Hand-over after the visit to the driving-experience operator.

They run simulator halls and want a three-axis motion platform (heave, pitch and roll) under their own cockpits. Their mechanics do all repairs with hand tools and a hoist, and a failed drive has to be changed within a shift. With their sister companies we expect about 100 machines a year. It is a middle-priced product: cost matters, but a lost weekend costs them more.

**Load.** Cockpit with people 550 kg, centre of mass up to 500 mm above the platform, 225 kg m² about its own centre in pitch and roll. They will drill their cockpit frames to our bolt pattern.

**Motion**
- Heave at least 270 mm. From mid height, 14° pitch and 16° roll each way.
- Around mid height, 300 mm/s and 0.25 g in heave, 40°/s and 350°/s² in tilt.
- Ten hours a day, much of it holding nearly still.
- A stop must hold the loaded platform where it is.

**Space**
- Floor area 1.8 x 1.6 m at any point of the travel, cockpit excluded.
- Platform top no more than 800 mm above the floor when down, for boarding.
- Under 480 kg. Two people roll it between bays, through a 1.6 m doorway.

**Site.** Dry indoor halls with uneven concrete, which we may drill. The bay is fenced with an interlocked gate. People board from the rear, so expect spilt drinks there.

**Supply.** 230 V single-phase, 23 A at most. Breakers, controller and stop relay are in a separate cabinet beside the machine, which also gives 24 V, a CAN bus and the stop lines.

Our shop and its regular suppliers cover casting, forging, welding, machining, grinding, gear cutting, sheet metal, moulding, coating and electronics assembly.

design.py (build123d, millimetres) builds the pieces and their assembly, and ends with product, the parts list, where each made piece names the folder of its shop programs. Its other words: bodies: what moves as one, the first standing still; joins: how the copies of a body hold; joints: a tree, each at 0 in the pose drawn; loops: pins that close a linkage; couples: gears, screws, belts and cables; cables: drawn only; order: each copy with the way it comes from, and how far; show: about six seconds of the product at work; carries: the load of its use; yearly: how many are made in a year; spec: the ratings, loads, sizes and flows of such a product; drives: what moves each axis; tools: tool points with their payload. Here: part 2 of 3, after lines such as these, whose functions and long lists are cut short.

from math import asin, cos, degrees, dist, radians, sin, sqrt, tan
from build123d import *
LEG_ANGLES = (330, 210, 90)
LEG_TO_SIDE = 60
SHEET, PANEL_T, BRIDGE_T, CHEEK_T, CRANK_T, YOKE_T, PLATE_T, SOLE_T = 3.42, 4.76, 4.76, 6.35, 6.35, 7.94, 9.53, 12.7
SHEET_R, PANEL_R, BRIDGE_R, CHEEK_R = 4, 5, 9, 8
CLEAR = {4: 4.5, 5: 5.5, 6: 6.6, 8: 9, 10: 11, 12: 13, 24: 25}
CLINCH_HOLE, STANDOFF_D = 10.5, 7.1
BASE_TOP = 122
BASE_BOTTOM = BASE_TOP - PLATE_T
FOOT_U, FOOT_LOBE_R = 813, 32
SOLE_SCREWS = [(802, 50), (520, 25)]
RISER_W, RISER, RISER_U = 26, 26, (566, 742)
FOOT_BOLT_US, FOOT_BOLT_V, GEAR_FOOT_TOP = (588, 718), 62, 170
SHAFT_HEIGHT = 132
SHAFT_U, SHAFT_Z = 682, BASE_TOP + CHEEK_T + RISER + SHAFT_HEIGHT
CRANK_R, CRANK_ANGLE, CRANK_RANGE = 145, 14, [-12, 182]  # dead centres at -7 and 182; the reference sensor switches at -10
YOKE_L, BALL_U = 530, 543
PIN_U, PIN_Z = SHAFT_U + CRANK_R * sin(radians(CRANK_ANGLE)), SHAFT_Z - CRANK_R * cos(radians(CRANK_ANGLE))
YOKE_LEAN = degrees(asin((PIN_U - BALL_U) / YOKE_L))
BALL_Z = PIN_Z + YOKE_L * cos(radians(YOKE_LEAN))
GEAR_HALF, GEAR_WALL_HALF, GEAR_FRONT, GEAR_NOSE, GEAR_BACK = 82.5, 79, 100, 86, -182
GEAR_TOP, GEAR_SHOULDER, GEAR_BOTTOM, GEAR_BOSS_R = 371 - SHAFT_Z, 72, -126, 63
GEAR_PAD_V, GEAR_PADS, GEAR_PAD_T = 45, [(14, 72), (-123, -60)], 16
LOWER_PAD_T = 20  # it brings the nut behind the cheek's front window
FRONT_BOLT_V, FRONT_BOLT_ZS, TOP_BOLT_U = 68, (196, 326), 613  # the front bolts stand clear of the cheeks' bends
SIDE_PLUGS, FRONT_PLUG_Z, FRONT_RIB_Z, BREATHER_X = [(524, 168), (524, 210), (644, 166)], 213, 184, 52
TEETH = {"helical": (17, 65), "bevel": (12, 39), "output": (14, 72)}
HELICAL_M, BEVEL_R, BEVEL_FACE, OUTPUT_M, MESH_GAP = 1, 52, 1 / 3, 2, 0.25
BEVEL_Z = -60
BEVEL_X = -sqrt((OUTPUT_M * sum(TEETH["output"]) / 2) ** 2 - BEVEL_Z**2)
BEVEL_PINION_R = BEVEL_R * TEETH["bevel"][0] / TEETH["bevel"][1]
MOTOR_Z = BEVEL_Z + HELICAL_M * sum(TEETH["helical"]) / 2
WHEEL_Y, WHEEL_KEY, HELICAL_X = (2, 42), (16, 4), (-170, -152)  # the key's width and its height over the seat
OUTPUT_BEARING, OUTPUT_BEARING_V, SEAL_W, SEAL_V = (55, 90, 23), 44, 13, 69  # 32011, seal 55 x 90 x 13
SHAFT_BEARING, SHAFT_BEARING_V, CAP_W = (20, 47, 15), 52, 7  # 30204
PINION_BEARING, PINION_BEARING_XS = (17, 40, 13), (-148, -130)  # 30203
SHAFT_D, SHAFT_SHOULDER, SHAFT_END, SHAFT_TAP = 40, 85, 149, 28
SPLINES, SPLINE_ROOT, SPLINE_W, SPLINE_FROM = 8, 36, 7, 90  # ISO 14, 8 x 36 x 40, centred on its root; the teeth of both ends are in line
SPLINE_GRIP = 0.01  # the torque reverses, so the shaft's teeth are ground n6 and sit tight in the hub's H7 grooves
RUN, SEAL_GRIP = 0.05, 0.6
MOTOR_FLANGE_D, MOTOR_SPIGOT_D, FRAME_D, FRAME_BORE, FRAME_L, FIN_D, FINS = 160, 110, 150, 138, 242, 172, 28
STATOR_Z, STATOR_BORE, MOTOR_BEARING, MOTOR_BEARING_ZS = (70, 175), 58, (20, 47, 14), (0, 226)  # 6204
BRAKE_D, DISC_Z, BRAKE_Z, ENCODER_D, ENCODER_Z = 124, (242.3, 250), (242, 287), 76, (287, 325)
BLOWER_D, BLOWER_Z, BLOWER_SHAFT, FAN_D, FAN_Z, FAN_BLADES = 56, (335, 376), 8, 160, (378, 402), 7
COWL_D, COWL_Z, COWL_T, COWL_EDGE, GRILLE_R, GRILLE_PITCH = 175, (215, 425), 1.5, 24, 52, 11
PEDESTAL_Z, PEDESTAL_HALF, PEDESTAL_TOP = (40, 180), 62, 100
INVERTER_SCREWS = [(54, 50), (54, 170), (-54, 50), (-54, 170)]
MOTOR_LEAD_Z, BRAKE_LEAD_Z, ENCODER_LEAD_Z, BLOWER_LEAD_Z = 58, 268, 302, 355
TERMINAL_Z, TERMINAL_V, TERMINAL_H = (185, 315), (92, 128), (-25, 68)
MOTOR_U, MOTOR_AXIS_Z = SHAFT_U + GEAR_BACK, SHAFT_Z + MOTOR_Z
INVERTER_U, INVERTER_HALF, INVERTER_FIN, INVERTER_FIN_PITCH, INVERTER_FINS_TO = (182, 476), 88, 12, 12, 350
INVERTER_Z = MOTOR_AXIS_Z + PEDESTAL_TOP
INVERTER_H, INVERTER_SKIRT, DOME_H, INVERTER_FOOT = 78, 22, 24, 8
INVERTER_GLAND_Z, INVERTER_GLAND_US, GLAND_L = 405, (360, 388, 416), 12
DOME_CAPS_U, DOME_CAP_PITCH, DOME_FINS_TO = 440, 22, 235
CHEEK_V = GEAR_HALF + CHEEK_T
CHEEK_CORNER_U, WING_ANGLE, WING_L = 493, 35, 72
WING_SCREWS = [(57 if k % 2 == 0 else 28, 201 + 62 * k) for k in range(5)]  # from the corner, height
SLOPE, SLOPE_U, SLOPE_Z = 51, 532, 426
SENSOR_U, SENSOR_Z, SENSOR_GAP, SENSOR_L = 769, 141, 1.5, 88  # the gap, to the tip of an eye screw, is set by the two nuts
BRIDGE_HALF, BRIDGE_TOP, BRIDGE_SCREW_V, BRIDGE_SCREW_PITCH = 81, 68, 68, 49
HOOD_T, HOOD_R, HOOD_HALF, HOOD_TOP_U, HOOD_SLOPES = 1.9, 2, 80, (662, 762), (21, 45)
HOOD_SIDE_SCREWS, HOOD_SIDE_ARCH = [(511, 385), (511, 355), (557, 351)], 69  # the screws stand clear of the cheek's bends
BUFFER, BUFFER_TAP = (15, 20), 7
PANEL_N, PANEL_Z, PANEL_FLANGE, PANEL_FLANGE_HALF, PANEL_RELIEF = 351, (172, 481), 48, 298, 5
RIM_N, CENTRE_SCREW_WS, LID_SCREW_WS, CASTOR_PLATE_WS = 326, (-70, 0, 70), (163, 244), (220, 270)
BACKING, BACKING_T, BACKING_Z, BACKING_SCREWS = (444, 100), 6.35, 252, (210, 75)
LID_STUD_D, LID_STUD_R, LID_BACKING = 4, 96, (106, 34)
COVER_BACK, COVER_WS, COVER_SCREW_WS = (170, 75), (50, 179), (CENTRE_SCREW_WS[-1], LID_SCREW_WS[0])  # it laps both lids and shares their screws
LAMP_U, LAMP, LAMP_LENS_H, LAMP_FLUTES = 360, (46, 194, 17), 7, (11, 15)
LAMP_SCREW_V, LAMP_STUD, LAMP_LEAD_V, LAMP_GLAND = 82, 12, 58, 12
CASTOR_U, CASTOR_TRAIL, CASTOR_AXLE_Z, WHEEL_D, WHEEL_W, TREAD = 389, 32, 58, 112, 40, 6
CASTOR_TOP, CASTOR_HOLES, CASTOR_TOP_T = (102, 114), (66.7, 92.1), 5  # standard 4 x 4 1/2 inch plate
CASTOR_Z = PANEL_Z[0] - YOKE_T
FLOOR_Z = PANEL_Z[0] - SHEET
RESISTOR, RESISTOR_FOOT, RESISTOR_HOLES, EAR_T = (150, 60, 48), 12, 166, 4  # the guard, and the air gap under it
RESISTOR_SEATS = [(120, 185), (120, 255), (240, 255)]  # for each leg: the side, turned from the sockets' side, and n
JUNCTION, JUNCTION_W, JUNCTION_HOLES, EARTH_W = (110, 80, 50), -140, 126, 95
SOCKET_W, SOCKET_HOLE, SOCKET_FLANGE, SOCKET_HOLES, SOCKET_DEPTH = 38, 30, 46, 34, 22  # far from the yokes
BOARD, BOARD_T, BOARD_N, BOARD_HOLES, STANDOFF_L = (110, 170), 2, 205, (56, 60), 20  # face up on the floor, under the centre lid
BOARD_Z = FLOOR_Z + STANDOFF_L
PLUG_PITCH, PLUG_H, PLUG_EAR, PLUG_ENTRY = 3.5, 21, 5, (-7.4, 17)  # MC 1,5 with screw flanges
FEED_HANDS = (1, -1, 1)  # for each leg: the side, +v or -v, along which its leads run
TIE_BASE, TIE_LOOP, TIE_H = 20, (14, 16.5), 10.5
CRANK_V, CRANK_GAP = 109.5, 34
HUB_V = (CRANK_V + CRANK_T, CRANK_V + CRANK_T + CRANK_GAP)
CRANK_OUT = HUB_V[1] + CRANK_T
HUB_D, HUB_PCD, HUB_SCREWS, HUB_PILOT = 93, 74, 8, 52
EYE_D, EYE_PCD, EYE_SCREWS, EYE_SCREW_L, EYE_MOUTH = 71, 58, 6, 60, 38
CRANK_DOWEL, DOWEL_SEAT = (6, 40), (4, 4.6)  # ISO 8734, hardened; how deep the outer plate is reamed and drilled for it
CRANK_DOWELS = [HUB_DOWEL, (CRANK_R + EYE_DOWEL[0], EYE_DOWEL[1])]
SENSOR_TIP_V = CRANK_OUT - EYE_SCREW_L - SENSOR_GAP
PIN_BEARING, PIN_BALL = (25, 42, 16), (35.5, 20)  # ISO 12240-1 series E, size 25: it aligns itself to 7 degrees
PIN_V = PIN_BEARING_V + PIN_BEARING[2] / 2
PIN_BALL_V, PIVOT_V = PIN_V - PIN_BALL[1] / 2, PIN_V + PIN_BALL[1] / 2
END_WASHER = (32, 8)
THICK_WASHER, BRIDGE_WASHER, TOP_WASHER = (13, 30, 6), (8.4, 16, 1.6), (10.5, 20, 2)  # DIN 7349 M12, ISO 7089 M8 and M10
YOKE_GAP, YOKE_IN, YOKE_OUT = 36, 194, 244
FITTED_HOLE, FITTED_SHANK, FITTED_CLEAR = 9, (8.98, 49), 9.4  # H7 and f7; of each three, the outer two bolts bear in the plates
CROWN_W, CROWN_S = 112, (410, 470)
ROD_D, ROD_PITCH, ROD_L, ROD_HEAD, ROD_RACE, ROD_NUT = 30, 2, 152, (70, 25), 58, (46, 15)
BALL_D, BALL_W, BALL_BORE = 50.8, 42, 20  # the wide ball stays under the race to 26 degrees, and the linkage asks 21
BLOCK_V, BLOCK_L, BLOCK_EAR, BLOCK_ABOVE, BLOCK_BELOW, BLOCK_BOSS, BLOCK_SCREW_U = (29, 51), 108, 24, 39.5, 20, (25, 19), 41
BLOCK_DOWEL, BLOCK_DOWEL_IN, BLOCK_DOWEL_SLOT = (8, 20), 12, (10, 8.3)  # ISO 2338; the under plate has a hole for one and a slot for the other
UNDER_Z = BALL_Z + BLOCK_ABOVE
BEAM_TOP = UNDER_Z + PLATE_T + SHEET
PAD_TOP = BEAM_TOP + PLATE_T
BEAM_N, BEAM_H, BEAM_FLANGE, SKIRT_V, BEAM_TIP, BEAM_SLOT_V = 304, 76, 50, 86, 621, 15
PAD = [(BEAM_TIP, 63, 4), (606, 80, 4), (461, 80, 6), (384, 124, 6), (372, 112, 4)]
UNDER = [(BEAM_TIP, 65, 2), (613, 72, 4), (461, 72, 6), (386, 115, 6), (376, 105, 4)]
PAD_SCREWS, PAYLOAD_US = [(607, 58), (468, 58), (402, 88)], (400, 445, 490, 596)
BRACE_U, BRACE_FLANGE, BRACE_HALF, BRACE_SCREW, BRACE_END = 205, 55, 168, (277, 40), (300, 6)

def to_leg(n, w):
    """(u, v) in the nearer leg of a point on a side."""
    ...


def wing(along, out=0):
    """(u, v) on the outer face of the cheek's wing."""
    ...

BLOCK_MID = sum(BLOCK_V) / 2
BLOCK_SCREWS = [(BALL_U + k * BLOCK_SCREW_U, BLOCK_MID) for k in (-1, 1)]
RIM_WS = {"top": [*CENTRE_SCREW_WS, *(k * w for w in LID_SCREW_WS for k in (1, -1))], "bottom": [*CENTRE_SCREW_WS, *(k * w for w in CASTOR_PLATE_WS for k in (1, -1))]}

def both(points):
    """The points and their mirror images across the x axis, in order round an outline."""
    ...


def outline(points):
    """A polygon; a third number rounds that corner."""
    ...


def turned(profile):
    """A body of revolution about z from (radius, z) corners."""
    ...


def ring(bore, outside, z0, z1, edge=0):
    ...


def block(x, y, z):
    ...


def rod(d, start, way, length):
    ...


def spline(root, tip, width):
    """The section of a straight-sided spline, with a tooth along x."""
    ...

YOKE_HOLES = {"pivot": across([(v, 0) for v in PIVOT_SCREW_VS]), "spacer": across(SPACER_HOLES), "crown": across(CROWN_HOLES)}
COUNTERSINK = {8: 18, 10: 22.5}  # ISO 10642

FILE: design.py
def make_top_pad():
    with BuildPart() as p:
        with BuildSketch(Plane((-BALL_U, 0, 0))):
            add(outline(both(PAD)))
            with Locations(*[(u, 0) for u in PAYLOAD_US]):  # payload threads M8
                Circle(8 / 2, mode=Mode.SUBTRACT)
        extrude(amount=PLATE_T)
        for d, places in ((10, BLOCK_SCREWS), (8, PAD_SCREWS)):
            with Locations(*[(u - BALL_U, v, PLATE_T) for u, v in both(places)]):
                CounterSinkHole(CLEAR[d] / 2, COUNTERSINK[d] / 2, counter_sink_angle=90)
    return p.part


def make_under_plate():
    with BuildPart() as p:
        with BuildSketch(Plane((-BALL_U, 0, 0))):
            add(outline(both(UNDER)))
            for d, places in ((10, both(BLOCK_SCREWS)), (8, [*both(PAD_SCREWS), *((u, 0) for u in PAYLOAD_US)])):
                with Locations(*places):
                    Circle(CLEAR[d] / 2, mode=Mode.SUBTRACT)
            with Locations((BALL_U, BLOCK_MID)):
                Circle(BLOCK_DOWEL_SLOT[1] / 2, mode=Mode.SUBTRACT)
            with Locations((BALL_U, -BLOCK_MID)):
                SlotOverall(*BLOCK_DOWEL_SLOT, rotation=90, mode=Mode.SUBTRACT)
        extrude(amount=PLATE_T)
    return p.part


# ---------------------------------------------------------------- bought: gearmotor

def plug(start, way):
    """An oil plug with a hexagon socket."""
    with BuildPart() as p:
        add(rod(18, start, way, 3))
        with BuildSketch(Plane(start, z_dir=way)):
            RegularPolygon(4, 6, major_radius=False)
        extrude(amount=3, mode=Mode.SUBTRACT)
    return p.part


def make_gear_housing():
    X, Y, Z = (1, 0, 0), (0, 1, 0), (0, 0, 1)
    foot_top = GEAR_FOOT_TOP - SHAFT_Z
    with BuildPart() as p:
        with BuildSketch(Plane.XZ):
            add(outline([(GEAR_BACK, GEAR_BOTTOM, 8), (GEAR_NOSE, GEAR_BOTTOM, 8), (GEAR_NOSE, 62, 5), (62, GEAR_TOP + 1, 30), (-110, GEAR_TOP + 1, 30), (GEAR_BACK, 66, 8)]))
        extrude(amount=GEAR_WALL_HALF, both=True)
        with BuildSketch(Plane.YZ):
            with BuildLine():
                arch = ThreePointArc((-GEAR_WALL_HALF, GEAR_SHOULDER - 6), (0, GEAR_TOP - 1), (GEAR_WALL_HALF, GEAR_SHOULDER - 6))
                Polyline(arch @ 1, (GEAR_WALL_HALF, GEAR_BOTTOM), (-GEAR_WALL_HALF, GEAR_BOTTOM), arch @ 0)
            make_face()
        extrude(amount=-GEAR_BACK, both=True, mode=Mode.INTERSECT)
        for k in (1, -1):
            side = lambda a, b=GEAR_HALF: (k * a, k * b)
            with BuildSketch(Plane.XZ.offset(-k * GEAR_HALF)):
                add(outline([(-12, GEAR_TOP), (-72, 44, 12), (GEAR_BACK, 44), (GEAR_BACK, GEAR_TOP)]))
            extrude(amount=k * 27, mode=Mode.SUBTRACT)
            # output boss, foot rail and front pads
            with BuildSketch(Plane.XZ.offset(-k * GEAR_HALF)):
                RegularPolygon(GEAR_BOSS_R, 8, major_radius=False, rotation=22.5)
                fillet(vertices(), 22)
            extrude(amount=k * 10)
            add(block([u - SHAFT_U for u in RISER_U], side(GEAR_PAD_V), (-SHAFT_HEIGHT, foot_top)))
            for low, high in GEAR_PADS:
                with BuildSketch(Plane.XY.offset(low)):
                    add(outline([(66, k * GEAR_PAD_V), (GEAR_FRONT, k * GEAR_PAD_V, 2), (GEAR_FRONT, k * GEAR_HALF, CHEEK_R + 0.5), (66, k * GEAR_HALF)]))
                extrude(amount=high - low)
            with BuildSketch(Plane.XZ.offset(-k * GEAR_HALF)):
                add(outline([(20, 62), (66, 62), (66, GEAR_SHOULDER), (GEAR_FRONT - 2, GEAR_SHOULDER), (80, GEAR_SHOULDER + 6), (26, GEAR_SHOULDER + 6)]))
                add(outline([(70, -60), (GEAR_FRONT, -60), (92, -52), (92, 8), (GEAR_FRONT, 14), (70, 14)]))
            extrude(amount=k * 25)
            with BuildSketch(Plane.YZ.offset(GEAR_NOSE)):
                add(outline([(k * v, z) for v, z in ((58, -50), (58, 2), (41, 14), (26, 2), (26, -50), (41, -62))]))
                add(outline([(k * v, z) for v, z in ((20, 36), (GEAR_PAD_V, 36), (GEAR_PAD_V, 60), (20, 60))]))
            extrude(amount=4)
            add(block((GEAR_NOSE, GEAR_NOSE + 2), side(20, GEAR_PAD_V), (FRONT_RIB_Z - SHAFT_Z - 2, FRONT_RIB_Z - SHAFT_Z + 2)))
            (u, low), (_, high) = SIDE_PLUGS[:2]
            with BuildSketch(Plane.XZ.offset(-k * GEAR_WALL_HALF)), Locations((u - SHAFT_U, (low + high) / 2 - SHAFT_Z)):
                SlotCenterToCenter(high - low, 20, rotation=90)
            extrude(amount=-k * 1.5)
            for u, z in SIDE_PLUGS:
                add(plug((u - SHAFT_U, k * GEAR_WALL_HALF, z - SHAFT_Z), (0, k, 0)))
            # nut pockets and bolt holes
            for z, t in zip(FRONT_BOLT_ZS, (LOWER_PAD_T, GEAR_PAD_T)):
                add(block((54, GEAR_FRONT - t), side(55, 90), (z - SHAFT_Z - 21, z - SHAFT_Z + 21)), mode=Mode.SUBTRACT)
                add(rod(CLEAR[10], (GEAR_FRONT - t, k * FRONT_BOLT_V, z - SHAFT_Z), X, t), mode=Mode.SUBTRACT)
            for u in FOOT_BOLT_US:
                add(block((u - SHAFT_U - 22, u - SHAFT_U + 22), side(48, 90), (foot_top, foot_top + 25)), mode=Mode.SUBTRACT)
                add(rod(CLEAR[10], (u - SHAFT_U, k * FOOT_BOLT_V, -SHAFT_HEIGHT), Z, foot_top + SHAFT_HEIGHT), mode=Mode.SUBTRACT)
        add(plug((GEAR_NOSE, 0, FRONT_PLUG_Z - SHAFT_Z), X))
        add(rod(22, (BREATHER_X, 0, GEAR_TOP - 8), Z, 6))
        add(plug((BREATHER_X, 0, GEAR_TOP - 2), Z))
        add(rod(34, (TOP_BOLT_U - SHAFT_U, 0, GEAR_TOP - 8), Z, 8))
        add(rod(10, (TOP_BOLT_U - SHAFT_U, 0, GEAR_TOP - 20), Z, 20), mode=Mode.SUBTRACT)
        add(rod(MOTOR_FLANGE_D, (GEAR_BACK, 0, MOTOR_Z), X, 14))
        # gear room and bearing seats
        add(rod(150, (0, -OUTPUT_BEARING_V, 0), Y, 2 * OUTPUT_BEARING_V), mode=Mode.SUBTRACT)
        add(block((GEAR_BACK + 8, 50), (-OUTPUT_BEARING_V, OUTPUT_BEARING_V), (GEAR_BOTTOM + 8, 56)), mode=Mode.SUBTRACT)
        add(block((GEAR_BACK + 8, -56), (-70, 70), (-24, 26)), mode=Mode.SUBTRACT)
        carrier = (PINION_BEARING_XS[0], PINION_BEARING_XS[1] + PINION_BEARING[2])
        add(block(carrier, (-OUTPUT_BEARING_V, OUTPUT_BEARING_V), (GEAR_BOTTOM + 8, BEVEL_Z + 28)))
        add(rod(PINION_BEARING[1], (carrier[0], 0, BEVEL_Z), X, carrier[1] - carrier[0]), mode=Mode.SUBTRACT)
        add(rod(OUTPUT_BEARING[1], (0, -GEAR_HALF, 0), Y, 2 * GEAR_HALF), mode=Mode.SUBTRACT)
        add(rod(SHAFT_BEARING[1], (BEVEL_X, -GEAR_HALF, BEVEL_Z), Y, 2 * GEAR_HALF), mode=Mode.SUBTRACT)
        add(rod(MOTOR_SPIGOT_D, (GEAR_BACK, 0, MOTOR_Z), X, 8), mode=Mode.SUBTRACT)
    return p.part


def make_output_shaft():  # its bearing seats are drawn with a little play
    root, seat, (width, height) = SPLINE_ROOT / 2 - 0.01, OUTPUT_BEARING[0] / 2 - RUN / 2, WHEEL_KEY
    half = [(root - 1, SHAFT_END), (SHAFT_D / 2, SHAFT_END - 3), (SHAFT_D / 2, SPLINE_FROM), (root, SPLINE_FROM), (root, SHAFT_SHOULDER), (seat + 1, SHAFT_SHOULDER)]
    with BuildPart() as p:
        extrude(spline(2 * root, SHAFT_D - 0.4, SPLINE_W + SPLINE_GRIP), amount=SHAFT_END, both=True)
        add(turned([(0, SHAFT_END), *both(half), (0, -SHAFT_END)]), mode=Mode.INTERSECT)
        Cylinder(seat, 2 * SHAFT_SHOULDER)
        add(ring(2 * seat, 64, -OUTPUT_BEARING_V + RUN, WHEEL_Y[0]))
        add(ring(2 * seat, 64, WHEEL_Y[1], OUTPUT_BEARING_V - RUN))
        add(block((0, seat + height), (-width / 2, width / 2), WHEEL_Y))
        for k in (1, -1):
            add(rod(12, (0, 0, k * SHAFT_END), (0, 0, -k), SHAFT_TAP), mode=Mode.SUBTRACT)
    return p.part


def make_output_wheel():  # teeth at their pitch circle
    bore, rim, (a, b), (width, height) = OUTPUT_BEARING[0] / 2 - RUN / 2, OUTPUT_M * TEETH["output"][1] / 2 - MESH_GAP, WHEEL_Y, WHEEL_KEY
    with BuildPart() as p:
        add(turned([(bore, a), (44, a), (47, a + 10), (59, a + 10), (62, a), (rim, a), (rim, b), (62, b), (59, b - 10), (47, b - 10), (44, b), (bore, b)]))
        add(block((0, bore + height + 0.3), (-width / 2, width / 2), WHEEL_Y), mode=Mode.SUBTRACT)
    return p.part


def make_bevel_shaft():  # bevel wheel and output pinion
    seat, pinion, end = SHAFT_BEARING[0] / 2 - RUN / 2, OUTPUT_M * TEETH["output"][0] / 2 - MESH_GAP, SHAFT_BEARING_V + SHAFT_BEARING[2]
    shoulder, toe, heel = SHAFT_BEARING_V - RUN, 1 - BEVEL_FACE, -BEVEL_PINION_R - MESH_GAP
    with BuildPart() as p:
        add(turned([(0, -end), (seat, -end), (seat, -shoulder), (13, -shoulder), (13, -40), (24, -40), (24, -30), (BEVEL_R - 4, -30), (BEVEL_R, heel),
                    (BEVEL_R * toe, -BEVEL_PINION_R * toe - MESH_GAP), (BEVEL_R * toe - 3, -18), (12, -18), (12, WHEEL_Y[0] - 1), (pinion, WHEEL_Y[0] - 1),
                    (pinion, shoulder), (seat, shoulder), (seat, end), (0, end)]))
    return p.part


def make_pinion_shaft():  # bevel pinion and helical wheel
    seat, wheel, toe = PINION_BEARING[0] / 2 - RUN / 2, HELICAL_M * TEETH["helical"][1] / 2 - MESH_GAP, 1 - BEVEL_FACE
    back, front = PINION_BEARING_XS[0] - RUN, PINION_BEARING_XS[1] + PINION_BEARING[2] + RUN
    with BuildPart() as p:
        add(turned([(0, HELICAL_X[0]), (wheel, HELICAL_X[0]), (wheel, HELICAL_X[1]), (11, HELICAL_X[1]), (11, back), (seat, back), (seat, front), (11, front), (11, BEVEL_X - BEVEL_R),
                    (BEVEL_PINION_R - MESH_GAP, BEVEL_X - BEVEL_R), (BEVEL_PINION_R * toe - MESH_GAP, BEVEL_X - BEVEL_R * toe), (0, BEVEL_X - BEVEL_R * toe)]))
    return p.part


def bearing(bore, outside, width):  # both rings as one, with a recess on each face where the rollers lie
    a, b = (bore * 2 + outside) / 3, (bore + outside * 2) / 3
    with BuildPart() as p:
        add(ring(bore, outside, 0, width, 0.5))
        for z in (0, width - 1):
            add(ring(a, b, z, z + 1), mode=Mode.SUBTRACT)
    return p.part


def make_output_bearing():
    return bearing(*OUTPUT_BEARING)


def make_shaft_bearing():
    return bearing(*SHAFT_BEARING)


def make_pinion_bearing():
    return bearing(*PINION_BEARING)


def make_motor_bearing():
    return bearing(*MOTOR_BEARING)


def make_output_seal():
    r, R = OUTPUT_BEARING[0] / 2, OUTPUT_BEARING[1] / 2
    with BuildPart() as p:
        add(turned([(r - SEAL_GRIP, 4), (r + 4, 2), (r + 5, SEAL_W - 3), (R - 3, SEAL_W - 3), (R - 3, 0), (R, 0), (R, SEAL_W), (r, SEAL_W), (r - SEAL_GRIP, SEAL_W - 1)]))
    return p.part


def make_bore_cap():
    R = SHAFT_BEARING[1] / 2
    with BuildPart() as p:
        add(turned([(0, CAP_W - 2), (R - 2, CAP_W - 2), (R - 2, 0), (R, 0), (R, CAP_W), (0, CAP_W)]))
    return p.part


def make_motor_frame():
    """Along z from the flange; y is up and x runs against the leg's v."""
    seat, inside, shield = MOTOR_BEARING[1] / 2, FRAME_BORE / 2, MOTOR_BEARING_ZS[1]
    with BuildPart() as p:
        with BuildSketch(Plane.XY.offset(30)):
            with PolarLocations(0, FINS, 180 / FINS):
                add(outline(both([(FIN_D / 2 - 0.02, 1), (FRAME_D / 2 - 1, 2)])))
        extrude(amount=FRAME_L - 42)
        add(block((-PEDESTAL_HALF, PEDESTAL_HALF), (30, PEDESTAL_TOP), PEDESTAL_Z))
        add(block((50, TERMINAL_V[0]), (0, 44), (TERMINAL_Z[0], COWL_Z[0] - 2)))
        add(turned([(11, -8), (MOTOR_SPIGOT_D / 2, -8), (MOTOR_SPIGOT_D / 2, 0), (MOTOR_FLANGE_D / 2, 0), (MOTOR_FLANGE_D / 2, 12), (FRAME_D / 2, 16), (FRAME_D / 2, FRAME_L), (11, FRAME_L)]))
        add(turned([(0, 0), (seat, 0), (seat, 16), (32, 16), (36, 10), (inside, 10), (inside, shield + 8), (36, shield + 8), (32, shield), (seat, shield),
                    (seat, shield + MOTOR_BEARING[2]), (0, shield + MOTOR_BEARING[2])]), mode=Mode.SUBTRACT)
        add(rod(16, (0, 0, MOTOR_LEAD_Z), (0, 1, 0), PEDESTAL_TOP), mode=Mode.SUBTRACT)
        for x, z in INVERTER_SCREWS:
            add(rod(6, (x, PEDESTAL_TOP, z), (0, -1, 0), 16), mode=Mode.SUBTRACT)
    return p.part


def make_stator():
    (a, b), bore, out = STATOR_Z, STATOR_BORE / 2, FRAME_BORE / 2
    with BuildPart() as p:
        add(turned([(bore, a), (bore + 3, a), (bore + 3, a - 32, 7), (out - 8, a - 32, 7), (out - 8, a), (out, a), (out, b), (out - 8, b), (out - 8, b + 32, 7), (bore + 3, b + 32, 7),
                    (bore + 3, b), (bore, b)]))
    return p.part


def make_rotor():
    seat, magnets, pinion = MOTOR_BEARING[0] / 2 - RUN / 2, STATOR_BORE / 2 - 0.4, HELICAL_M * TEETH["helical"][0] / 2 - MESH_GAP
    (a, b), front, back, tip = STATOR_Z, MOTOR_BEARING[2] + RUN, MOTOR_BEARING_ZS[1] - RUN, GEAR_BACK - HELICAL_X[1]
    with BuildPart() as p:
        add(turned([(0, tip), (pinion, tip), (pinion, -10), (seat, -10), (seat, front), (13, front), (13, a), (magnets, a), (magnets, b), (13, b), (13, back), (seat, back),
                    (seat, ENCODER_Z[1]), (0, ENCODER_Z[1])]))
    return p.part


def make_brake_disc():
    with BuildPart() as p:
        add(ring(MOTOR_BEARING[0] - RUN, BRAKE_D - 24, *DISC_Z))
    return p.part


def make_brake_magnet():
    """Spring-applied: armature, coil body and the collar that stands on the end shield; drawn released."""
    (a, b), out, armature = BRAKE_Z, BRAKE_D / 2, DISC_Z[1] + 0.3
    with BuildPart() as p:
        add(turned([(out - 9, a), (out, a), (out, b - 2), (out - 2, b), (16, b), (16, armature), (out - 9, armature)]))
    return p.part


def make_encoder():
    with BuildPart() as p:
        add(ring(MOTOR_BEARING[0], ENCODER_D, *ENCODER_Z, 1))
    return p.part

def make_blower_motor():
    """It stands on three struts in the cowl, and runs whether the rotor turns or not."""
    (a, b), inside = BLOWER_Z, COWL_D / 2 - COWL_T
    with BuildPart() as p:
        with BuildSketch(Plane.XY.offset(a)):
            with PolarLocations(inside / 2 + 1, 3, 90):
                Rectangle(inside, 8)
            Circle(inside, mode=Mode.INTERSECT)
        extrude(amount=6)
        add(turned([(0, a), (BLOWER_D / 2, a), (BLOWER_D / 2, b, 3), (BLOWER_SHAFT / 2, b), (BLOWER_SHAFT / 2, FAN_Z[1]), (0, FAN_Z[1])]))
    return p.part


def make_fan():
    a, b = FAN_Z
    with BuildPart() as p:
        add(ring(BLOWER_SHAFT + RUN, BLOWER_D, a, b))
        with Locations((0, 0, (a + b) / 2)), PolarLocations(FAN_D / 4 + 9, FAN_BLADES):
            Box(FAN_D / 2 - 22, 32, 2, rotation=(35, 0, 0))
    return p.part


def make_fan_cowl():
    (a, b), out = COWL_Z, COWL_D / 2
    steps = range(-4, 5)
    with BuildPart() as p:
        add(turned([(out - COWL_T, a), (out, a), (out, b, COWL_EDGE), (0, b), (0, b - COWL_T), (out - COWL_T, b - COWL_T, COWL_EDGE - COWL_T)]))
        with BuildSketch(Plane.XY.offset(b)):
            with Locations(*[(i * GRILLE_PITCH, j * GRILLE_PITCH) for i in steps for j in steps if dist((i, j), (0, 0)) * GRILLE_PITCH < GRILLE_R]):
                Rectangle(GRILLE_PITCH - 3, GRILLE_PITCH - 3)
        extrude(amount=-COWL_T, mode=Mode.SUBTRACT)
        for z, k in ((BRAKE_LEAD_Z, 1), (ENCODER_LEAD_Z, 1), (ENCODER_LEAD_Z, -1)):
            add(rod(12, (0, 0, z), (k, 0, 0), out), mode=Mode.SUBTRACT)
    return p.part


def make_terminal_box():
    """Brake rectifier and blower terminals."""
    (a, b), (low, high) = TERMINAL_Z, TERMINAL_H
    with BuildPart() as p:
        with BuildSketch(Plane.YZ.offset(TERMINAL_V[0])):
            add(outline([(low, a, 8), (high, a, 8), (high, b, 8), (low, b, 8)]))
        extrude(amount=TERMINAL_V[1] - TERMINAL_V[0])
        with BuildSketch(Plane.YZ.offset(TERMINAL_V[1])):
            with Locations(((low + high) / 2, (a + b) / 2)):
                for turn in (33, -33):
                    Rectangle(3, b - a + 6, rotation=turn)
                Circle(28)
                Circle(24, mode=Mode.SUBTRACT)
        extrude(amount=2)
        # the rim of its lid, and the ribs behind it
        with BuildSketch(Plane.YZ.offset(TERMINAL_V[1] - 12)):
            add(outline([(low - 2, a - 2, 10), (high + 2, a - 2, 10), (high + 2, b + 2, 10), (low - 2, b + 2, 10)]))
        extrude(amount=4)
        with Locations((TERMINAL_V[0] + 12, high, (a + b) / 2)), Locations(*[(0, 0, k * (b - a) / 3) for k in (-1, 0, 1)]):
            Box(24, 6, 3)
    return p.part


def make_inverter():
    """The finned lower case, with its glands."""
    (back, front), half = [u - MOTOR_U for u in INVERTER_U], INVERTER_HALF
    with BuildPart() as p:
        with BuildSketch():
            add(outline(both([(front, half, 10), (back, half, 10)])))
        extrude(amount=INVERTER_H)
        with BuildSketch(Plane.XY.offset(-INVERTER_SKIRT)):
            with Locations(*both([(u - MOTOR_U, half + INVERTER_FIN / 2 - 1) for u in range(INVERTER_U[0] + 12, INVERTER_FINS_TO, INVERTER_FIN_PITCH)])):
                Rectangle(4, INVERTER_FIN + 2)
        extrude(amount=INVERTER_H + INVERTER_SKIRT - 4)
        with BuildSketch():
            with Locations((back - INVERTER_FIN / 2 + 1, 0)), GridLocations(0, INVERTER_FIN_PITCH, 1, 14):
                Rectangle(INVERTER_FIN + 2, 4)
        extrude(amount=INVERTER_H - 4)
        add(block((back + 6, front - 6), (6 - half, half - 6), (INVERTER_FOOT, INVERTER_H)), mode=Mode.SUBTRACT)
        for k in (1, -1):
            for u in INVERTER_GLAND_US:
                add(rod(20, (u - MOTOR_U, k * half, INVERTER_GLAND_Z - INVERTER_Z), (0, k, 0), GLAND_L))
        for y, x in INVERTER_SCREWS:
            add(rod(CLEAR[6], (-x, y, 0), (0, 0, 1), INVERTER_FOOT), mode=Mode.SUBTRACT)
    return p.part


def make_inverter_cover():  # the domed cover, with its power stage and control board as one block
    (back, front), half = [u - MOTOR_U for u in INVERTER_U], INVERTER_HALF
    with BuildPart() as p:
        with BuildSketch(Plane.YZ.offset(back)):
            with BuildLine():
                arch = ThreePointArc((-half, 7), (0, DOME_H), (half, 7))
                Polyline(arch @ 1, (half, 0), (-half, 0), arch @ 0)
            make_face()
        extrude(amount=front - back)
        with BuildSketch():
            add(outline(both([(front, half, 10), (back, half, 10)])))
        extrude(amount=DOME_H, mode=Mode.INTERSECT)
        with BuildSketch(Plane.XY.offset(4)), Locations((back, 0)), GridLocations(0, INVERTER_FIN_PITCH, 1, 13):
            Rectangle(2 * (DOME_FINS_TO - INVERTER_U[0]), INVERTER_FIN_PITCH - 4)
        extrude(amount=DOME_H, mode=Mode.SUBTRACT)
        add(block((back + 6.2, front - 6.2), (6.2 - half, half - 6.2), (-30, 0)))
        for k in (-1, 0, 1):
            add(rod(13, (DOME_CAPS_U - MOTOR_U, k * DOME_CAP_PITCH, DOME_H - 4), (0, 0, 1), 12))
    return p.part


# ---------------------------------------------------------------- bought: joints, running gear, electrics

def make_bearing_outer_ring():
    with BuildPart() as p:
        add(ring(PIN_BEARING[0], PIN_BEARING[1], -PIN_BEARING[2] / 2, PIN_BEARING[2] / 2, 0.6))
        Sphere(PIN_BALL[0] / 2 + RUN / 2, mode=Mode.SUBTRACT)
    return p.part


def make_bearing_inner_ring():
    with BuildPart() as p:
        Sphere(PIN_BALL[0] / 2)
        add(ring(PIN_BEARING[0], PIN_BEARING[1], -PIN_BALL[1] / 2, PIN_BALL[1] / 2, 0.6), mode=Mode.INTERSECT)
    return p.part


def make_rod_end():
    """The ball's centre at the origin, its pin along y, the shank down z."""
    (d, width), neck = ROD_HEAD, CROWN_S[1] + ROD_NUT[1] + 1 - YOKE_L
    with BuildPart() as p:
        Sphere(d / 2)
        add(turned([(0, neck), (ROD_D / 2, neck), (d / 2 * cos(radians(40)) - 0.5, -d / 2 * sin(radians(40))), (0, -d / 2 * sin(radians(40)))]))
        Box(d + 2, width, 2 * ROD_L, mode=Mode.INTERSECT)
        add(turned([(0, -ROD_L), (ROD_D / 2 - 1.5, -ROD_L), (ROD_D / 2, 1.5 - ROD_L), (ROD_D / 2, neck), (0, neck)]))
        add(rod(ROD_RACE, (0, -width, 0), (0, 1, 0), 2 * width), mode=Mode.SUBTRACT)
    return p.part


def make_rod_end_race():
    with BuildPart() as p:
        Cylinder(ROD_RACE / 2, ROD_HEAD[1])
        Sphere(BALL_D / 2 + RUN, mode=Mode.SUBTRACT)
    return p.part


def make_rod_end_ball():
    with BuildPart() as p:
        Sphere(BALL_D / 2)
        Cylinder(BALL_D, BALL_W, mode=Mode.INTERSECT)
        Cylinder(BALL_BORE / 2, BALL_W, mode=Mode.SUBTRACT)
    return p.part


def make_levelling_foot():
    with BuildPart() as p:
        add(turned([(0, 0), (31, 0), (32.5, 1.5), (32.5, 8), (31, 9.5), (27, 9.5), (27, 12), (31, 12), (32.5, 13.5), (32.5, 24), (30, 26.5), (18, 31), (12, 31), (12, 190),
                    (8, 195), (0, 196)]))
        with BuildSketch(Plane.XY.offset(28)):
            RegularPolygon(18, 6, major_radius=False, rotation=30)
        extrude(amount=18)
        add(rod(5, (0, -18, 38), (0, 1, 0), 36), mode=Mode.SUBTRACT)
    return p.part


def make_castor_top():
    with BuildPart() as p:
        with BuildSketch():
            RectangleRounded(*CASTOR_TOP, 10)
            with GridLocations(*CASTOR_HOLES, 2, 2):
                Circle(CLEAR[8] / 2, mode=Mode.SUBTRACT)
        extrude(amount=-CASTOR_TOP_T)
        add(turned([(0, -CASTOR_TOP_T), (34, -CASTOR_TOP_T), (34, -14), (8, -14), (8, -28), (14, -28), (14, -32), (0, -32)]))
    return p.part


def make_castor_fork():
    drop, inside = CASTOR_AXLE_Z - CASTOR_Z, WHEEL_W / 2 + 4
    with BuildPart() as p:
        add(ring(16 + RUN, 68, -28 + RUN, -14 - RUN))
        for k in (1, -1):
            with BuildSketch(Plane.XZ.offset(k * inside)):
                add(outline([(-24, -24), (24, -24), (-CASTOR_TRAIL + 15, drop - 16, 15), (-CASTOR_TRAIL - 23, drop - 16, 13)]))
            extrude(amount=k * 5)
            with BuildSketch(Plane.XZ.offset(k * (inside + 5))):
                with Locations((-CASTOR_TRAIL, drop)):
                    RegularPolygon(9.5, 6, major_radius=False)
            extrude(amount=k * 8)
        # the axle's lock nut and tip
        for d, length in ((18, 9), (12, 10)):
            add(rod(d, (-CASTOR_TRAIL, -inside - 5, drop), (0, -1, 0), length))
        add(rod(12, (-CASTOR_TRAIL, -inside, drop), (0, 1, 0), 2 * inside))
    return p.part


def make_castor_wheel():
    rim, half, hub = WHEEL_D / 2 - TREAD, WHEEL_W / 2, WHEEL_W / 2 + 3.8
    with BuildPart() as p:
        add(turned(both([(6 + RUN, hub), (16, hub), (18, 6), (rim - 5, 6), (rim - 3, half), (rim, half)])))
        with BuildSketch():
            with PolarLocations((rim + 14) / 2, 3):
                Rectangle(rim - 18, 4)
        extrude(amount=half - 2, both=True)
    return p.part


def make_castor_tread():
    with BuildPart() as p:
        add(turned(both([(WHEEL_D / 2 - TREAD, WHEEL_W / 2), (WHEEL_D / 2, WHEEL_W / 2, 4)])))
    return p.part


def make_lamp_body():
    width, length, height = LAMP
    with BuildPart() as p:
        with BuildSketch():
            RectangleRounded(width, length, 10)
        with BuildSketch(Plane.XY.offset(height / 2)):
            RectangleRounded(width - 1.5, length - 1.5, 9.5)
        with BuildSketch(Plane.XY.offset(height)):
            RectangleRounded(width - 8, length - 8, 7.5)
        loft()
        for k in (1, -1):
            add(rod(5, (0, k * LAMP_SCREW_V, 0), (0, 0, -1), LAMP_STUD))
        add(rod(LAMP_GLAND - 0.6, (0, LAMP_LEAD_V, 0), (0, 0, -1), SHEET))
    return p.part


def make_lamp_lens():
    with BuildPart() as p:
        with BuildSketch():
            RectangleRounded(LAMP[0] - 9, LAMP[1] - 10, 7)
        extrude(amount=LAMP_LENS_H)
        fillet(p.edges().group_by(Axis.Z)[-1], 4)
        with BuildSketch(Plane.YZ), Locations((0, LAMP_LENS_H + 3)), GridLocations(LAMP_FLUTES[0], 0, LAMP_FLUTES[1], 1):
            Circle(4)
        extrude(amount=LAMP[0], both=True, mode=Mode.SUBTRACT)
    return p.part


def make_reference_sensor():
    """Its face at z = 0, its plug at the far end."""
    with BuildPart() as p:
        add(turned([(0, 0), (6, 0), (6, -50), (5, -50), (5, -58), (7, -58), (7, -70), (5.5, -72), (4.5, -SENSOR_L), (0, -SENSOR_L)]))
    return p.part


def make_braking_resistor():
    """A plain element in a slotted guard, which stands clear of the floor on two feet."""
    length, width, height = RESISTOR
    middle = RESISTOR_FOOT + height / 2
    with BuildPart() as p:
        with Locations((0, 0, middle)):
            Box(*RESISTOR)
            Box(length - 4, width - 2, height - 2, mode=Mode.SUBTRACT)
            with GridLocations(12, 0, 11, 1):
                Box(6, width - 12, height, mode=Mode.SUBTRACT)
            Box(length - 4, 20, height - 20)
        for k in (1, -1):
            add(block((k * (length / 2 - 2), k * length / 2), (-width / 2, width / 2), (0, RESISTOR_FOOT)))
            add(block((k * length / 2, k * (RESISTOR_HOLES / 2 + 8)), (-width / 2, width / 2), (0, EAR_T)))
        with GridLocations(RESISTOR_HOLES, 0, 2, 1):
            Hole(CLEAR[5] / 2)
    return p.part


def make_junction_box():
    with BuildPart() as p:
        with BuildSketch():
            RectangleRounded(*JUNCTION[:2], 4)
        extrude(amount=JUNCTION[2])
        with BuildSketch():
            RectangleRounded(JUNCTION_HOLES + 16, 30, 4)
            with GridLocations(JUNCTION_HOLES, 0, 2, 1):
                Circle(CLEAR[5] / 2, mode=Mode.SUBTRACT)
        extrude(amount=EAR_T)
    return p.part


def socket(d):
    with BuildPart() as p:
        with BuildSketch():
            RectangleRounded(SOCKET_FLANGE, SOCKET_FLANGE, 5)
            with GridLocations(SOCKET_HOLES, SOCKET_HOLES, 2, 2):
                Circle(CLEAR[4] / 2, mode=Mode.SUBTRACT)
        extrude(amount=EAR_T)
        add(turned([(0, -SOCKET_DEPTH), (SOCKET_HOLE / 2 - 0.5, -SOCKET_DEPTH), (SOCKET_HOLE / 2 - 0.5, 0), (d / 2, 0), (d / 2, 20), (d / 2 - 2.5, 20), (d / 2 - 2.5, 6), (0, 6)]))
        add(block((-1.5, 1.5), (d / 2 - 4.5, d / 2 - 2), (6, 18)))
    return p.part


def make_power_socket():
    return socket(32)


def make_control_socket():
    return socket(26)


def make_board_plug(poles):
    """An upright header with its keyed plug screwed to it; the row runs along y, and the wires enter from -x."""
    length, (face, entry) = poles * PLUG_PITCH, PLUG_ENTRY
    with BuildPart() as p:
        Box(7.2, length + 2 * PLUG_EAR, 14, align=(Align.CENTER, Align.CENTER, Align.MIN))
        add(block((face, 3.6), (-length / 2, length / 2), (10, PLUG_H)))
        for k in (1, -1):
            add(rod(3.8, (0, k * (length + PLUG_EAR) / 2, 14), (0, 0, 1), 2))
        with BuildSketch(Plane.YZ.offset(face)):
            with Locations((0, entry)), GridLocations(PLUG_PITCH, 0, poles, 1):
                Circle(2.6 / 2)
        extrude(amount=2, mode=Mode.SUBTRACT)
    return p.part


def make_cable_tie():  # one loop for all cables
    with BuildPart() as p:
        with BuildSketch():
            RectangleRounded(TIE_BASE, TIE_BASE, 2)
        extrude(amount=TIE_H - TIE_LOOP[0] / 2 - 0.5)
        with BuildSketch(Plane.YZ), Locations((0, TIE_H)):
            Circle(TIE_LOOP[1] / 2)
            Circle(TIE_LOOP[0] / 2, mode=Mode.SUBTRACT)
        extrude(amount=2, both=True)
    return p.part


def make_hood_buffer():
    with BuildPart() as p:
        Cylinder(BUFFER[0] / 2, BUFFER[1], align=(Align.CENTER, Align.CENTER, Align.MAX))
        Hole(5 / 2, BUFFER_TAP)
    return p.part


def make_earth_lug():
    with BuildPart() as p:
        add(ring(5.3, 10, 0, 1))
        add(block((-12, -4), (-2.5, 2.5), (0, 1)))
        add(rod(6, (-10, 0, 3), (-1, 0, 0), 10))
    return p.part


# ---------------------------------------------------------------- bought: fasteners

CAP = {4: (7, 3), 5: (8.5, 4), 6: (10, 5), 8: (13, 6), 10: (16, 8), 12: (18, 10)}  # ISO 4762 head, key
BUTTON = {5: (9.5, 2.75, 3), 8: (14, 4.4, 5)}  # ISO 7380 head, height, key
SUNK = {8: (17.9, 5), 10: (22.4, 6)}  # ISO 10642 head, key
NUT = {4: (7, 3.2, 5), 5: (8, 4.7, 6.2), 6: (10, 5.2, 8), 8: (13, 6.8, 9.5), 10: (16, 8.4, 11.9), 12: (18, 10.8, 14.9)}  # flats, hexagon, height; ISO 7040 from M6


def screw(d, length, head, key, depth):
    with BuildPart() as p:
        add(turned([(0, -length), (d / 2 - 0.6, -length), (d / 2, 0.6 - length), *head, (0, head[-1][1])]))
        with BuildSketch(Plane.XY.offset(head[-1][1])):
            RegularPolygon(key / 2, 6, major_radius=False)
        extrude(amount=-depth, mode=Mode.SUBTRACT)
    return p.part


def make_cap_screw(d, length):
    r = CAP[d][0] / 2
    return screw(d, length, [(d / 2, 0), (r, 0), (r, 0.9 * d), (r - 0.09 * d, d)], CAP[d][1], 0.55 * d)


FITTED_L = 65


def make_fitted_screw():
    (shank, plain), (head, key) = FITTED_SHANK, CAP[8]
    return screw(8, FITTED_L, [(4, -plain - 1), (shank / 2, -plain), (shank / 2, 0), (head / 2, 0), (head / 2, 7.2), (head / 2 - 0.7, 8)], key, 4.4)


def make_button_screw(d, length):
    head, height, key = BUTTON[d]
    return screw(d, length, [(d / 2, 0), (head / 2, 0), (head / 2, 0.15 * height), (0.42 * head, 0.6 * height), (0.24 * head, height)], key, 0.55 * height)


def make_sunk_screw(d, length):
    head, key = SUNK[d]
    return screw(d, length, [(d / 2, (d - head) / 2), (head / 2, 0)], key, 0.45 * d)


def make_nut(d, flats, height, collar=0):
    corner = flats / 2 / cos(radians(30))
    edge = (corner - flats / 2) * 0.8
    with BuildPart() as p:
        with BuildSketch():
            RegularPolygon(flats / 2, 6, major_radius=False)
        extrude(amount=height)
        add(turned([(d / 2, 0), (flats / 2 - 0.1, 0), (corner + 0.1, edge), (corner + 0.1, height - edge), (flats / 2 - 0.1, height), (d / 2, height)]), mode=Mode.INTERSECT)
        if collar:
            add(turned([(d / 2, height), (0.47 * flats, height), (0.4 * flats, collar), (d / 2, collar)]))
    return p.part


def make_lock_nut(d):
    return make_nut(d, *NUT[d])


def make_washer(bore, outside, thick):
    return ring(bore, outside, 0, thick)


CLINCH = (12.7, 5.5, 2.2)  # body, height, shank


def make_clinch_nut():
    (body, height, shank), knurl = CLINCH, CLINCH_HOLE / 2 + 0.02
    return turned([(4, -shank), (knurl, -shank), (knurl, 0), (body / 2, 0), (body / 2, height), (4, height)])


def make_standoff():
    return ring(4, STANDOFF_D, 0, STANDOFF_L)


def make_stud():
    return turned([(0, 0), (2, 0), (2, 11.5), (1.55, 12), (0, 12)])


def make_dowel(d, length):
    r, c = d / 2, d / 10
    return turned([(0, 0), (r - c, 0), (r, c), (r, length - c), (r - c, length), (0, length)])


# ---------------------------------------------------------------- places, in the frame of one leg

def frame(origin, z_dir, x_dir):
    return Location(Plane(origin, x_dir, z_dir))


FLIP = Rot(180, 0, 0)
LEGS = [Rot(0, 0, a) for a in LEG_ANGLES]
SIDE = Rot(0, 0, -LEG_TO_SIDE)
SHAFT = Pos(SHAFT_U, 0, SHAFT_Z)
SHAFT_ENDS = [SHAFT * frame((0, 0, 0), (0, k, 0), (1, 0, 0)) for k in (1, -1)]
CRANKS = [SHAFT * Rot(0, -CRANK_ANGLE, 0) * frame((0, 0, 0), (0, k, 0), (0, 0, -1)) for k in (1, -1)]
EYES = [c * Pos(CRANK_R, 0, 0) for c in CRANKS]
YOKE = Pos(PIN_U, 0, PIN_Z) * Rot(0, -YOKE_LEAN, 0)
YOKE_FACE = YOKE * Location(Plane.YZ)
BALLS = [frame((BALL_U, 0, BALL_Z), (0, k, 0), (-k, 0, 0)) for k in (1, -1)]
BEVEL_ENDS = [Pos(BEVEL_X, 0, BEVEL_Z) * end for end in SHAFT_ENDS]
PINION = SHAFT * frame((0, 0, BEVEL_Z), (1, 0, 0), (0, 1, 0))
MOTOR = frame((MOTOR_U, 0, MOTOR_AXIS_Z), (-1, 0, 0), (0, -1, 0))
BRIDGE = frame((SLOPE_U, 0, SLOPE_Z), (sin(radians(SLOPE)), 0, cos(radians(SLOPE))), (0, 1, 0))
BACKING_FACE = SIDE * frame((PANEL_N - PANEL_T - BACKING_T, 0, BACKING_Z), (1, 0, 0), (0, 1, 0))
INSIDE = BACKING_FACE * FLIP
SOCKETS = [SIDE * frame((PANEL_N, k * SOCKET_W, BACKING_Z), (1, 0, 0), (0, 1, 0)) for k in (-1, 1)]
CASTOR = Pos(CASTOR_U, 0, CASTOR_Z)
CASTOR_AXLE = frame((CASTOR_U - CASTOR_TRAIL, 0, CASTOR_AXLE_Z), (0, 1, 0), (0, 0, -1))
SENSOR = frame((SENSOR_U, 0, SENSOR_Z), (0, 1, 0), (0, 0, 1))
LID_TOP = PANEL_Z[1] + SHEET
FOOT_WASHER, FOOT_SPRING_WASHER = (25, 50, 4), (24.5, 40, 5)


def up(frames, z):
    return [f * Pos(0, 0, z) for f in frames]


def down(frames, z):
    return [f * Pos(0, 0, z) * FLIP for f in frames]


def spots(points, base=Location()):
    return [base * Pos(x, y, 0) for x, y in points]


def circle(centres, pcd, count, start=0):
    return [c * Rot(0, 0, start + 360 * k / count) * Pos(pcd / 2, 0, 0) * Rot(0, 0, 30) for c in centres for k in range(count)]


def grid(base, x, y):
    return spots([(i * x / 2, j * y / 2) for i in (1, -1) for j in (1, -1)], base)


def wings(k):
    """The screws in the wing on the +v (1) or -v (-1) side."""
    a = radians(WING_ANGLE)
    return [frame((wing(s)[0], k * wing(s)[1], z), (cos(a), k * sin(a), 0), (0, 0, 1)) for s, z in WING_SCREWS]


def rim(ws):
    return spots([(RIM_N, w) for w in ws], SIDE)


HUB_HOLES, EYE_HOLES = circle(CRANKS, HUB_PCD, HUB_SCREWS), circle(EYES, EYE_PCD, EYE_SCREWS, 180 / EYE_SCREWS)
FRONT_HOLES = [frame((SHAFT_U + GEAR_FRONT, k * FRONT_BOLT_V, FRONT_BOLT_ZS[0]), (1, 0, 0), (0, 0, 1)) for k in (1, -1)]
FOOT_HOLES = spots([(u, k * FOOT_BOLT_V) for k in (1, -1) for u in FOOT_BOLT_US])
ARCH_HOLES, PIVOT_HOLES = spots(YOKE_HOLES["spacer"] + YOKE_HOLES["crown"], YOKE_FACE), spots(YOKE_HOLES["pivot"], YOKE_FACE)
BRIDGE_HOLES = spots([(k * BRIDGE_SCREW_V, j * BRIDGE_SCREW_PITCH) for k in (1, -1) for j in (-1, 0, 1)], BRIDGE)
BRIDGE_CORNERS, TOP_HOLE = BRIDGE_HOLES[::3] + BRIDGE_HOLES[2::3], Pos(TOP_BOLT_U, 0, SHAFT_Z + GEAR_TOP + BRIDGE_T)
BRACE_HOLES = spots(both([to_leg(*BRACE_SCREW)]))
YOKE_SKIN = YOKE_GAP / 2 + YOKE_T

EACH_LEG = {
    "Gear housing": [SHAFT], "Output shaft": CRANKS[:1], "Output wheel": CRANKS[:1], "Bevel shaft": BEVEL_ENDS[:1], "Pinion shaft": [PINION],
    "Output bearing": up(SHAFT_ENDS, OUTPUT_BEARING_V), "Output seal": up(SHAFT_ENDS, SEAL_V),
    "Shaft bearing": up(BEVEL_ENDS, SHAFT_BEARING_V), "Bore cap": up(BEVEL_ENDS, GEAR_WALL_HALF - CAP_W),
    "Pinion bearing": [PINION * Pos(0, 0, x) for x in PINION_BEARING_XS], "Motor bearing": [MOTOR * Pos(0, 0, z) for z in MOTOR_BEARING_ZS],
    **{name: [MOTOR] for name in ("Motor frame", "Stator", "Rotor", "Brake disc", "Brake magnet", "Encoder", "Blower motor", "Fan", "Fan cowl", "Terminal box")},
    "Inverter": [Pos(MOTOR_U, 0, INVERTER_Z)], "Inverter cover": [Pos(MOTOR_U, 0, INVERTER_Z + INVERTER_H)],
    "Inverter screw": up(spots([(MOTOR_U - x, y) for y, x in INVERTER_SCREWS]), INVERTER_Z + INVERTER_FOOT),
    "Riser": [Pos(RISER_U[0], k * FOOT_BOLT_V, BASE_TOP + CHEEK_T) for k in (1, -1)],
    "Base plate": [Pos(SHAFT_U, 0, BASE_BOTTOM)], "Sole plate": [Pos(SHAFT_U, 0, BASE_BOTTOM - SOLE_T)], "Sole screw": up(spots(both(SOLE_SCREWS)), BASE_TOP),
    "Gearbox bolt": down(FOOT_HOLES, BASE_BOTTOM), "Gearbox nut": up(FOOT_HOLES, GEAR_FOOT_TOP),
    "Front bolt": up(FRONT_HOLES, CHEEK_T), "Front nut": down(FRONT_HOLES, -LOWER_PAD_T),
    "Bridge": [BRIDGE], "Bridge washer": up(BRIDGE_CORNERS, BRIDGE_T), "Bridge nut": down(BRIDGE_HOLES, -CHEEK_T),
    "Bridge screw": up(BRIDGE_CORNERS, BRIDGE_T + BRIDGE_WASHER[2]) + up(BRIDGE_HOLES[1::3], BRIDGE_T),
    "Top washer": [TOP_HOLE], "Top screw": up([TOP_HOLE], TOP_WASHER[2]),
    "Reference sensor": up([SENSOR], SENSOR_TIP_V), "Sensor nut": down([SENSOR], GEAR_HALF) + up([SENSOR], CHEEK_V),
    "Levelling foot": [Pos(FOOT_U, 0, 0)], "Foot washer": [Pos(FOOT_U, 0, BASE_TOP)], "Foot spring washer": [Pos(FOOT_U, 0, BASE_TOP + FOOT_WASHER[2])],
    "Foot nut": [Pos(FOOT_U, 0, BASE_TOP + FOOT_WASHER[2] + FOOT_SPRING_WASHER[2]) * Rot(0, 0, 30)],
    "Clinch nut": down(rim(RIM_WS["top"]), PANEL_Z[1] - PANEL_T) + up(rim(RIM_WS["bottom"]), PANEL_Z[0] + PANEL_T)
    + down(wings(-1) + [SIDE * SIDE * w for w in wings(1)], -CHEEK_T - PANEL_T),
    "Wing screw": wings(1) + wings(-1), "Lid screw": [hole for w in RIM_WS["top"] for hole in up(rim([w]), LID_TOP + (HOOD_T if abs(w) in COVER_SCREW_WS else 0))],
    "Floor screw": down(rim(CENTRE_SCREW_WS), FLOOR_Z), "Castor plate screw": down(rim(RIM_WS["bottom"][3:]), CASTOR_Z),
    "Backing plate": [BACKING_FACE], "Backing screw": up(spots([(i * BACKING_SCREWS[0], j * BACKING_SCREWS[1] / 2) for i in (-1, 0, 1) for j in (1, -1)], BACKING_FACE), BACKING_T + PANEL_T),
    "Corner lid": [Pos(LAMP_U, 0, PANEL_Z[1])], "Gap cover": [Pos(COVER_BACK[0], 0, LID_TOP)], "Lamp lens": [Pos(LAMP_U, 0, LID_TOP + LAMP[2])],
    "Lamp nut": down(spots(both([(LAMP_U, LAMP_SCREW_V)])), PANEL_Z[1]),
    "Lid stud": down([Pos(LID_STUD_R, 0, 0)], LID_TOP), "Lid nut": down([Pos(LID_STUD_R, 0, 0)], PANEL_Z[1] - HOOD_T),
    "Castor plate": [CASTOR], "Castor top": [CASTOR], "Castor fork": [CASTOR], "Castor wheel": [CASTOR_AXLE], "Castor tread": [CASTOR_AXLE],
    "Castor screw": down(grid(CASTOR, *CASTOR_HOLES), -CASTOR_TOP_T),
    "Crank dowel": up([place for c in CRANKS for place in spots(CRANK_DOWELS, c)], (sum(HUB_V) - CRANK_DOWEL[1]) / 2),
    "Inner crank plate": up(CRANKS, CRANK_V), "Outer crank plate": up(CRANKS, HUB_V[1]), "Crank hub": up(CRANKS, HUB_V[0]), "Crank eye": up(EYES, HUB_V[0]),
    "Hub screw": up(HUB_HOLES, CRANK_OUT), "Hub nut": down(HUB_HOLES, CRANK_V), "Eye screw": up(EYE_HOLES, CRANK_OUT), "Eye nut": down(EYE_HOLES, CRANK_V),
    "Shaft washer": up(CRANKS, CRANK_OUT), "Shaft screw": up(CRANKS, CRANK_OUT + THICK_WASHER[2]),
    "Bearing outer ring": up(EYES, PIN_V), "Bearing inner ring": up(EYES, PIN_V),
    "Pivot": [YOKE * frame((0, k * PIVOT_V, 0), (0, k, 0), (1, 0, 0)) for k in (1, -1)],
    "End washer": down(EYES, PIN_BALL_V), "End screw": down(EYES, PIN_BALL_V - END_WASHER[1]),
    "Yoke plate": up([YOKE_FACE], -YOKE_SKIN) + up([YOKE_FACE], YOKE_GAP / 2), "Yoke spacer": up(spots(YOKE_HOLES["spacer"], YOKE_FACE), -YOKE_GAP / 2),
    "Crown block": [YOKE_FACE * Pos(0, CROWN_S[0], -YOKE_GAP / 2)],
    "Yoke screw": up(ARCH_HOLES, YOKE_SKIN), "Yoke nut": down(ARCH_HOLES, -YOKE_SKIN), "Pivot screw": up(PIVOT_HOLES, YOKE_SKIN), "Pivot nut": down(PIVOT_HOLES, -YOKE_SKIN),
    "Rod end": [YOKE * Pos(0, 0, YOKE_L)], "Rod end race": BALLS[:1], "Rod end ball": BALLS[:1], "Rod end nut": [YOKE * Pos(0, 0, CROWN_S[1]) * Rot(0, 0, 30)],
    "Ball spacer": up(BALLS, BALL_W / 2), "Ball block": up(BALLS, BLOCK_V[0]), "Ball washer": up(BALLS, BLOCK_V[1]),
    "Block dowel": up(spots(both([(BALL_U, BLOCK_MID)])), UNDER_Z - BLOCK_DOWEL_IN),
    "Ball bolt": up(BALLS[1:], BLOCK_V[1] + THICK_WASHER[2]), "Ball nut": up(BALLS[:1], BLOCK_V[1] + THICK_WASHER[2]),
    "Top beam": [SIDE * Pos(BEAM_N, 0, BEAM_TOP)], "Brace": [Pos(BRACE_U, 0, BEAM_TOP - BEAM_H / 2)],
    "Brace screw": up(BRACE_HOLES, BEAM_TOP + SHEET) + down(BRACE_HOLES, BEAM_TOP - BEAM_H - SHEET),
    "Brace nut": down(BRACE_HOLES, BEAM_TOP - SHEET) + up(BRACE_HOLES, BEAM_TOP - BEAM_H + SHEET),
    "Top pad": [Pos(BALL_U, 0, BEAM_TOP)], "Under plate": [Pos(BALL_U, 0, UNDER_Z)],
    "Pad screw": up(spots(both(PAD_SCREWS)), PAD_TOP - 0.05), "Pad nut": down(spots(both(PAD_SCREWS)), UNDER_Z),
    "Block screw": up(spots(both(BLOCK_SCREWS)), PAD_TOP - 0.05), "Block nut": down(spots(both(BLOCK_SCREWS)), UNDER_Z - BLOCK_EAR),
}
REAR, WIRED = LEGS[2], LEGS[1]  # the leg with the hood, and the leg whose side carries the sockets
BACK = WIRED * SIDE
HOOD_HOLES = [REAR * frame((SHAFT_U + GEAR_FRONT, k * FRONT_BOLT_V, FRONT_BOLT_ZS[1]), (1, 0, 0), (0, 0, 1)) for k in (1, -1)]
SOCKET_SCREWS = [WIRED * hole for s in SOCKETS for hole in grid(s, SOCKET_HOLES, SOCKET_HOLES)]


def heading(base, x, y, z, angle):
    return base * Pos(x, y, z) * Rot(0, 0, angle)


FLOOR, LID = "Floor plate-1", "Centre plate-1"
BOARD_FACE = BACK * Pos(BOARD_N, 0, BOARD_Z + BOARD_T)

BOARD_POSTS = spots([(i * BOARD_HOLES[0] / 2, j * BOARD_HOLES[1]) for i in (1, -1) for j in (-1, 0, 1)], BOARD_FACE)
RESISTORS = [heading(BACK * Rot(0, 0, side), n, 0, PANEL_Z[0], 90 * k) for (side, n), k in zip(RESISTOR_SEATS, FEED_HANDS)]  # x points to their leg
HOOD_SIDE_HOLES = [REAR * frame((u, 0, z), (0, k, 0), (1, 0, 0)) for k in (1, -1) for u, z in HOOD_SIDE_SCREWS]
FLOOR_TIES = {  # (cable, leg): n and w of the sockets' side, and the way in which the cable runs
    ("mains out", 1): (195, -112, 180), ("mains across", 1): (35, -34, 180), ("mains in", 1): (-170, -128, 195), ("mains out", 2): (288, 45, 90),
    ("signals across", 1): (25, -4, 185), ("signals in", 1): (-160, -84, 185),
    ("thermal", 1): (5, 26, 165), ("thermal", 2): (10, 62, 125), ("thermal", 3): (-22, -88, 265)}
TIES = {key: (FLOOR, heading(BACK, x, y, PANEL_Z[0], angle)) for key, (x, y, angle) in FLOOR_TIES.items()}
for n, (leg, k) in enumerate(zip(LEGS, FEED_HANDS), 1):
    TIES |= {("signals", n): (f"Castor plate-{n}", heading(leg, 354, k * 92, PANEL_Z[0], 0)), ("sensor", n): (f"Base plate-{n}", heading(leg, 610, -14, BASE_TOP, 0))}
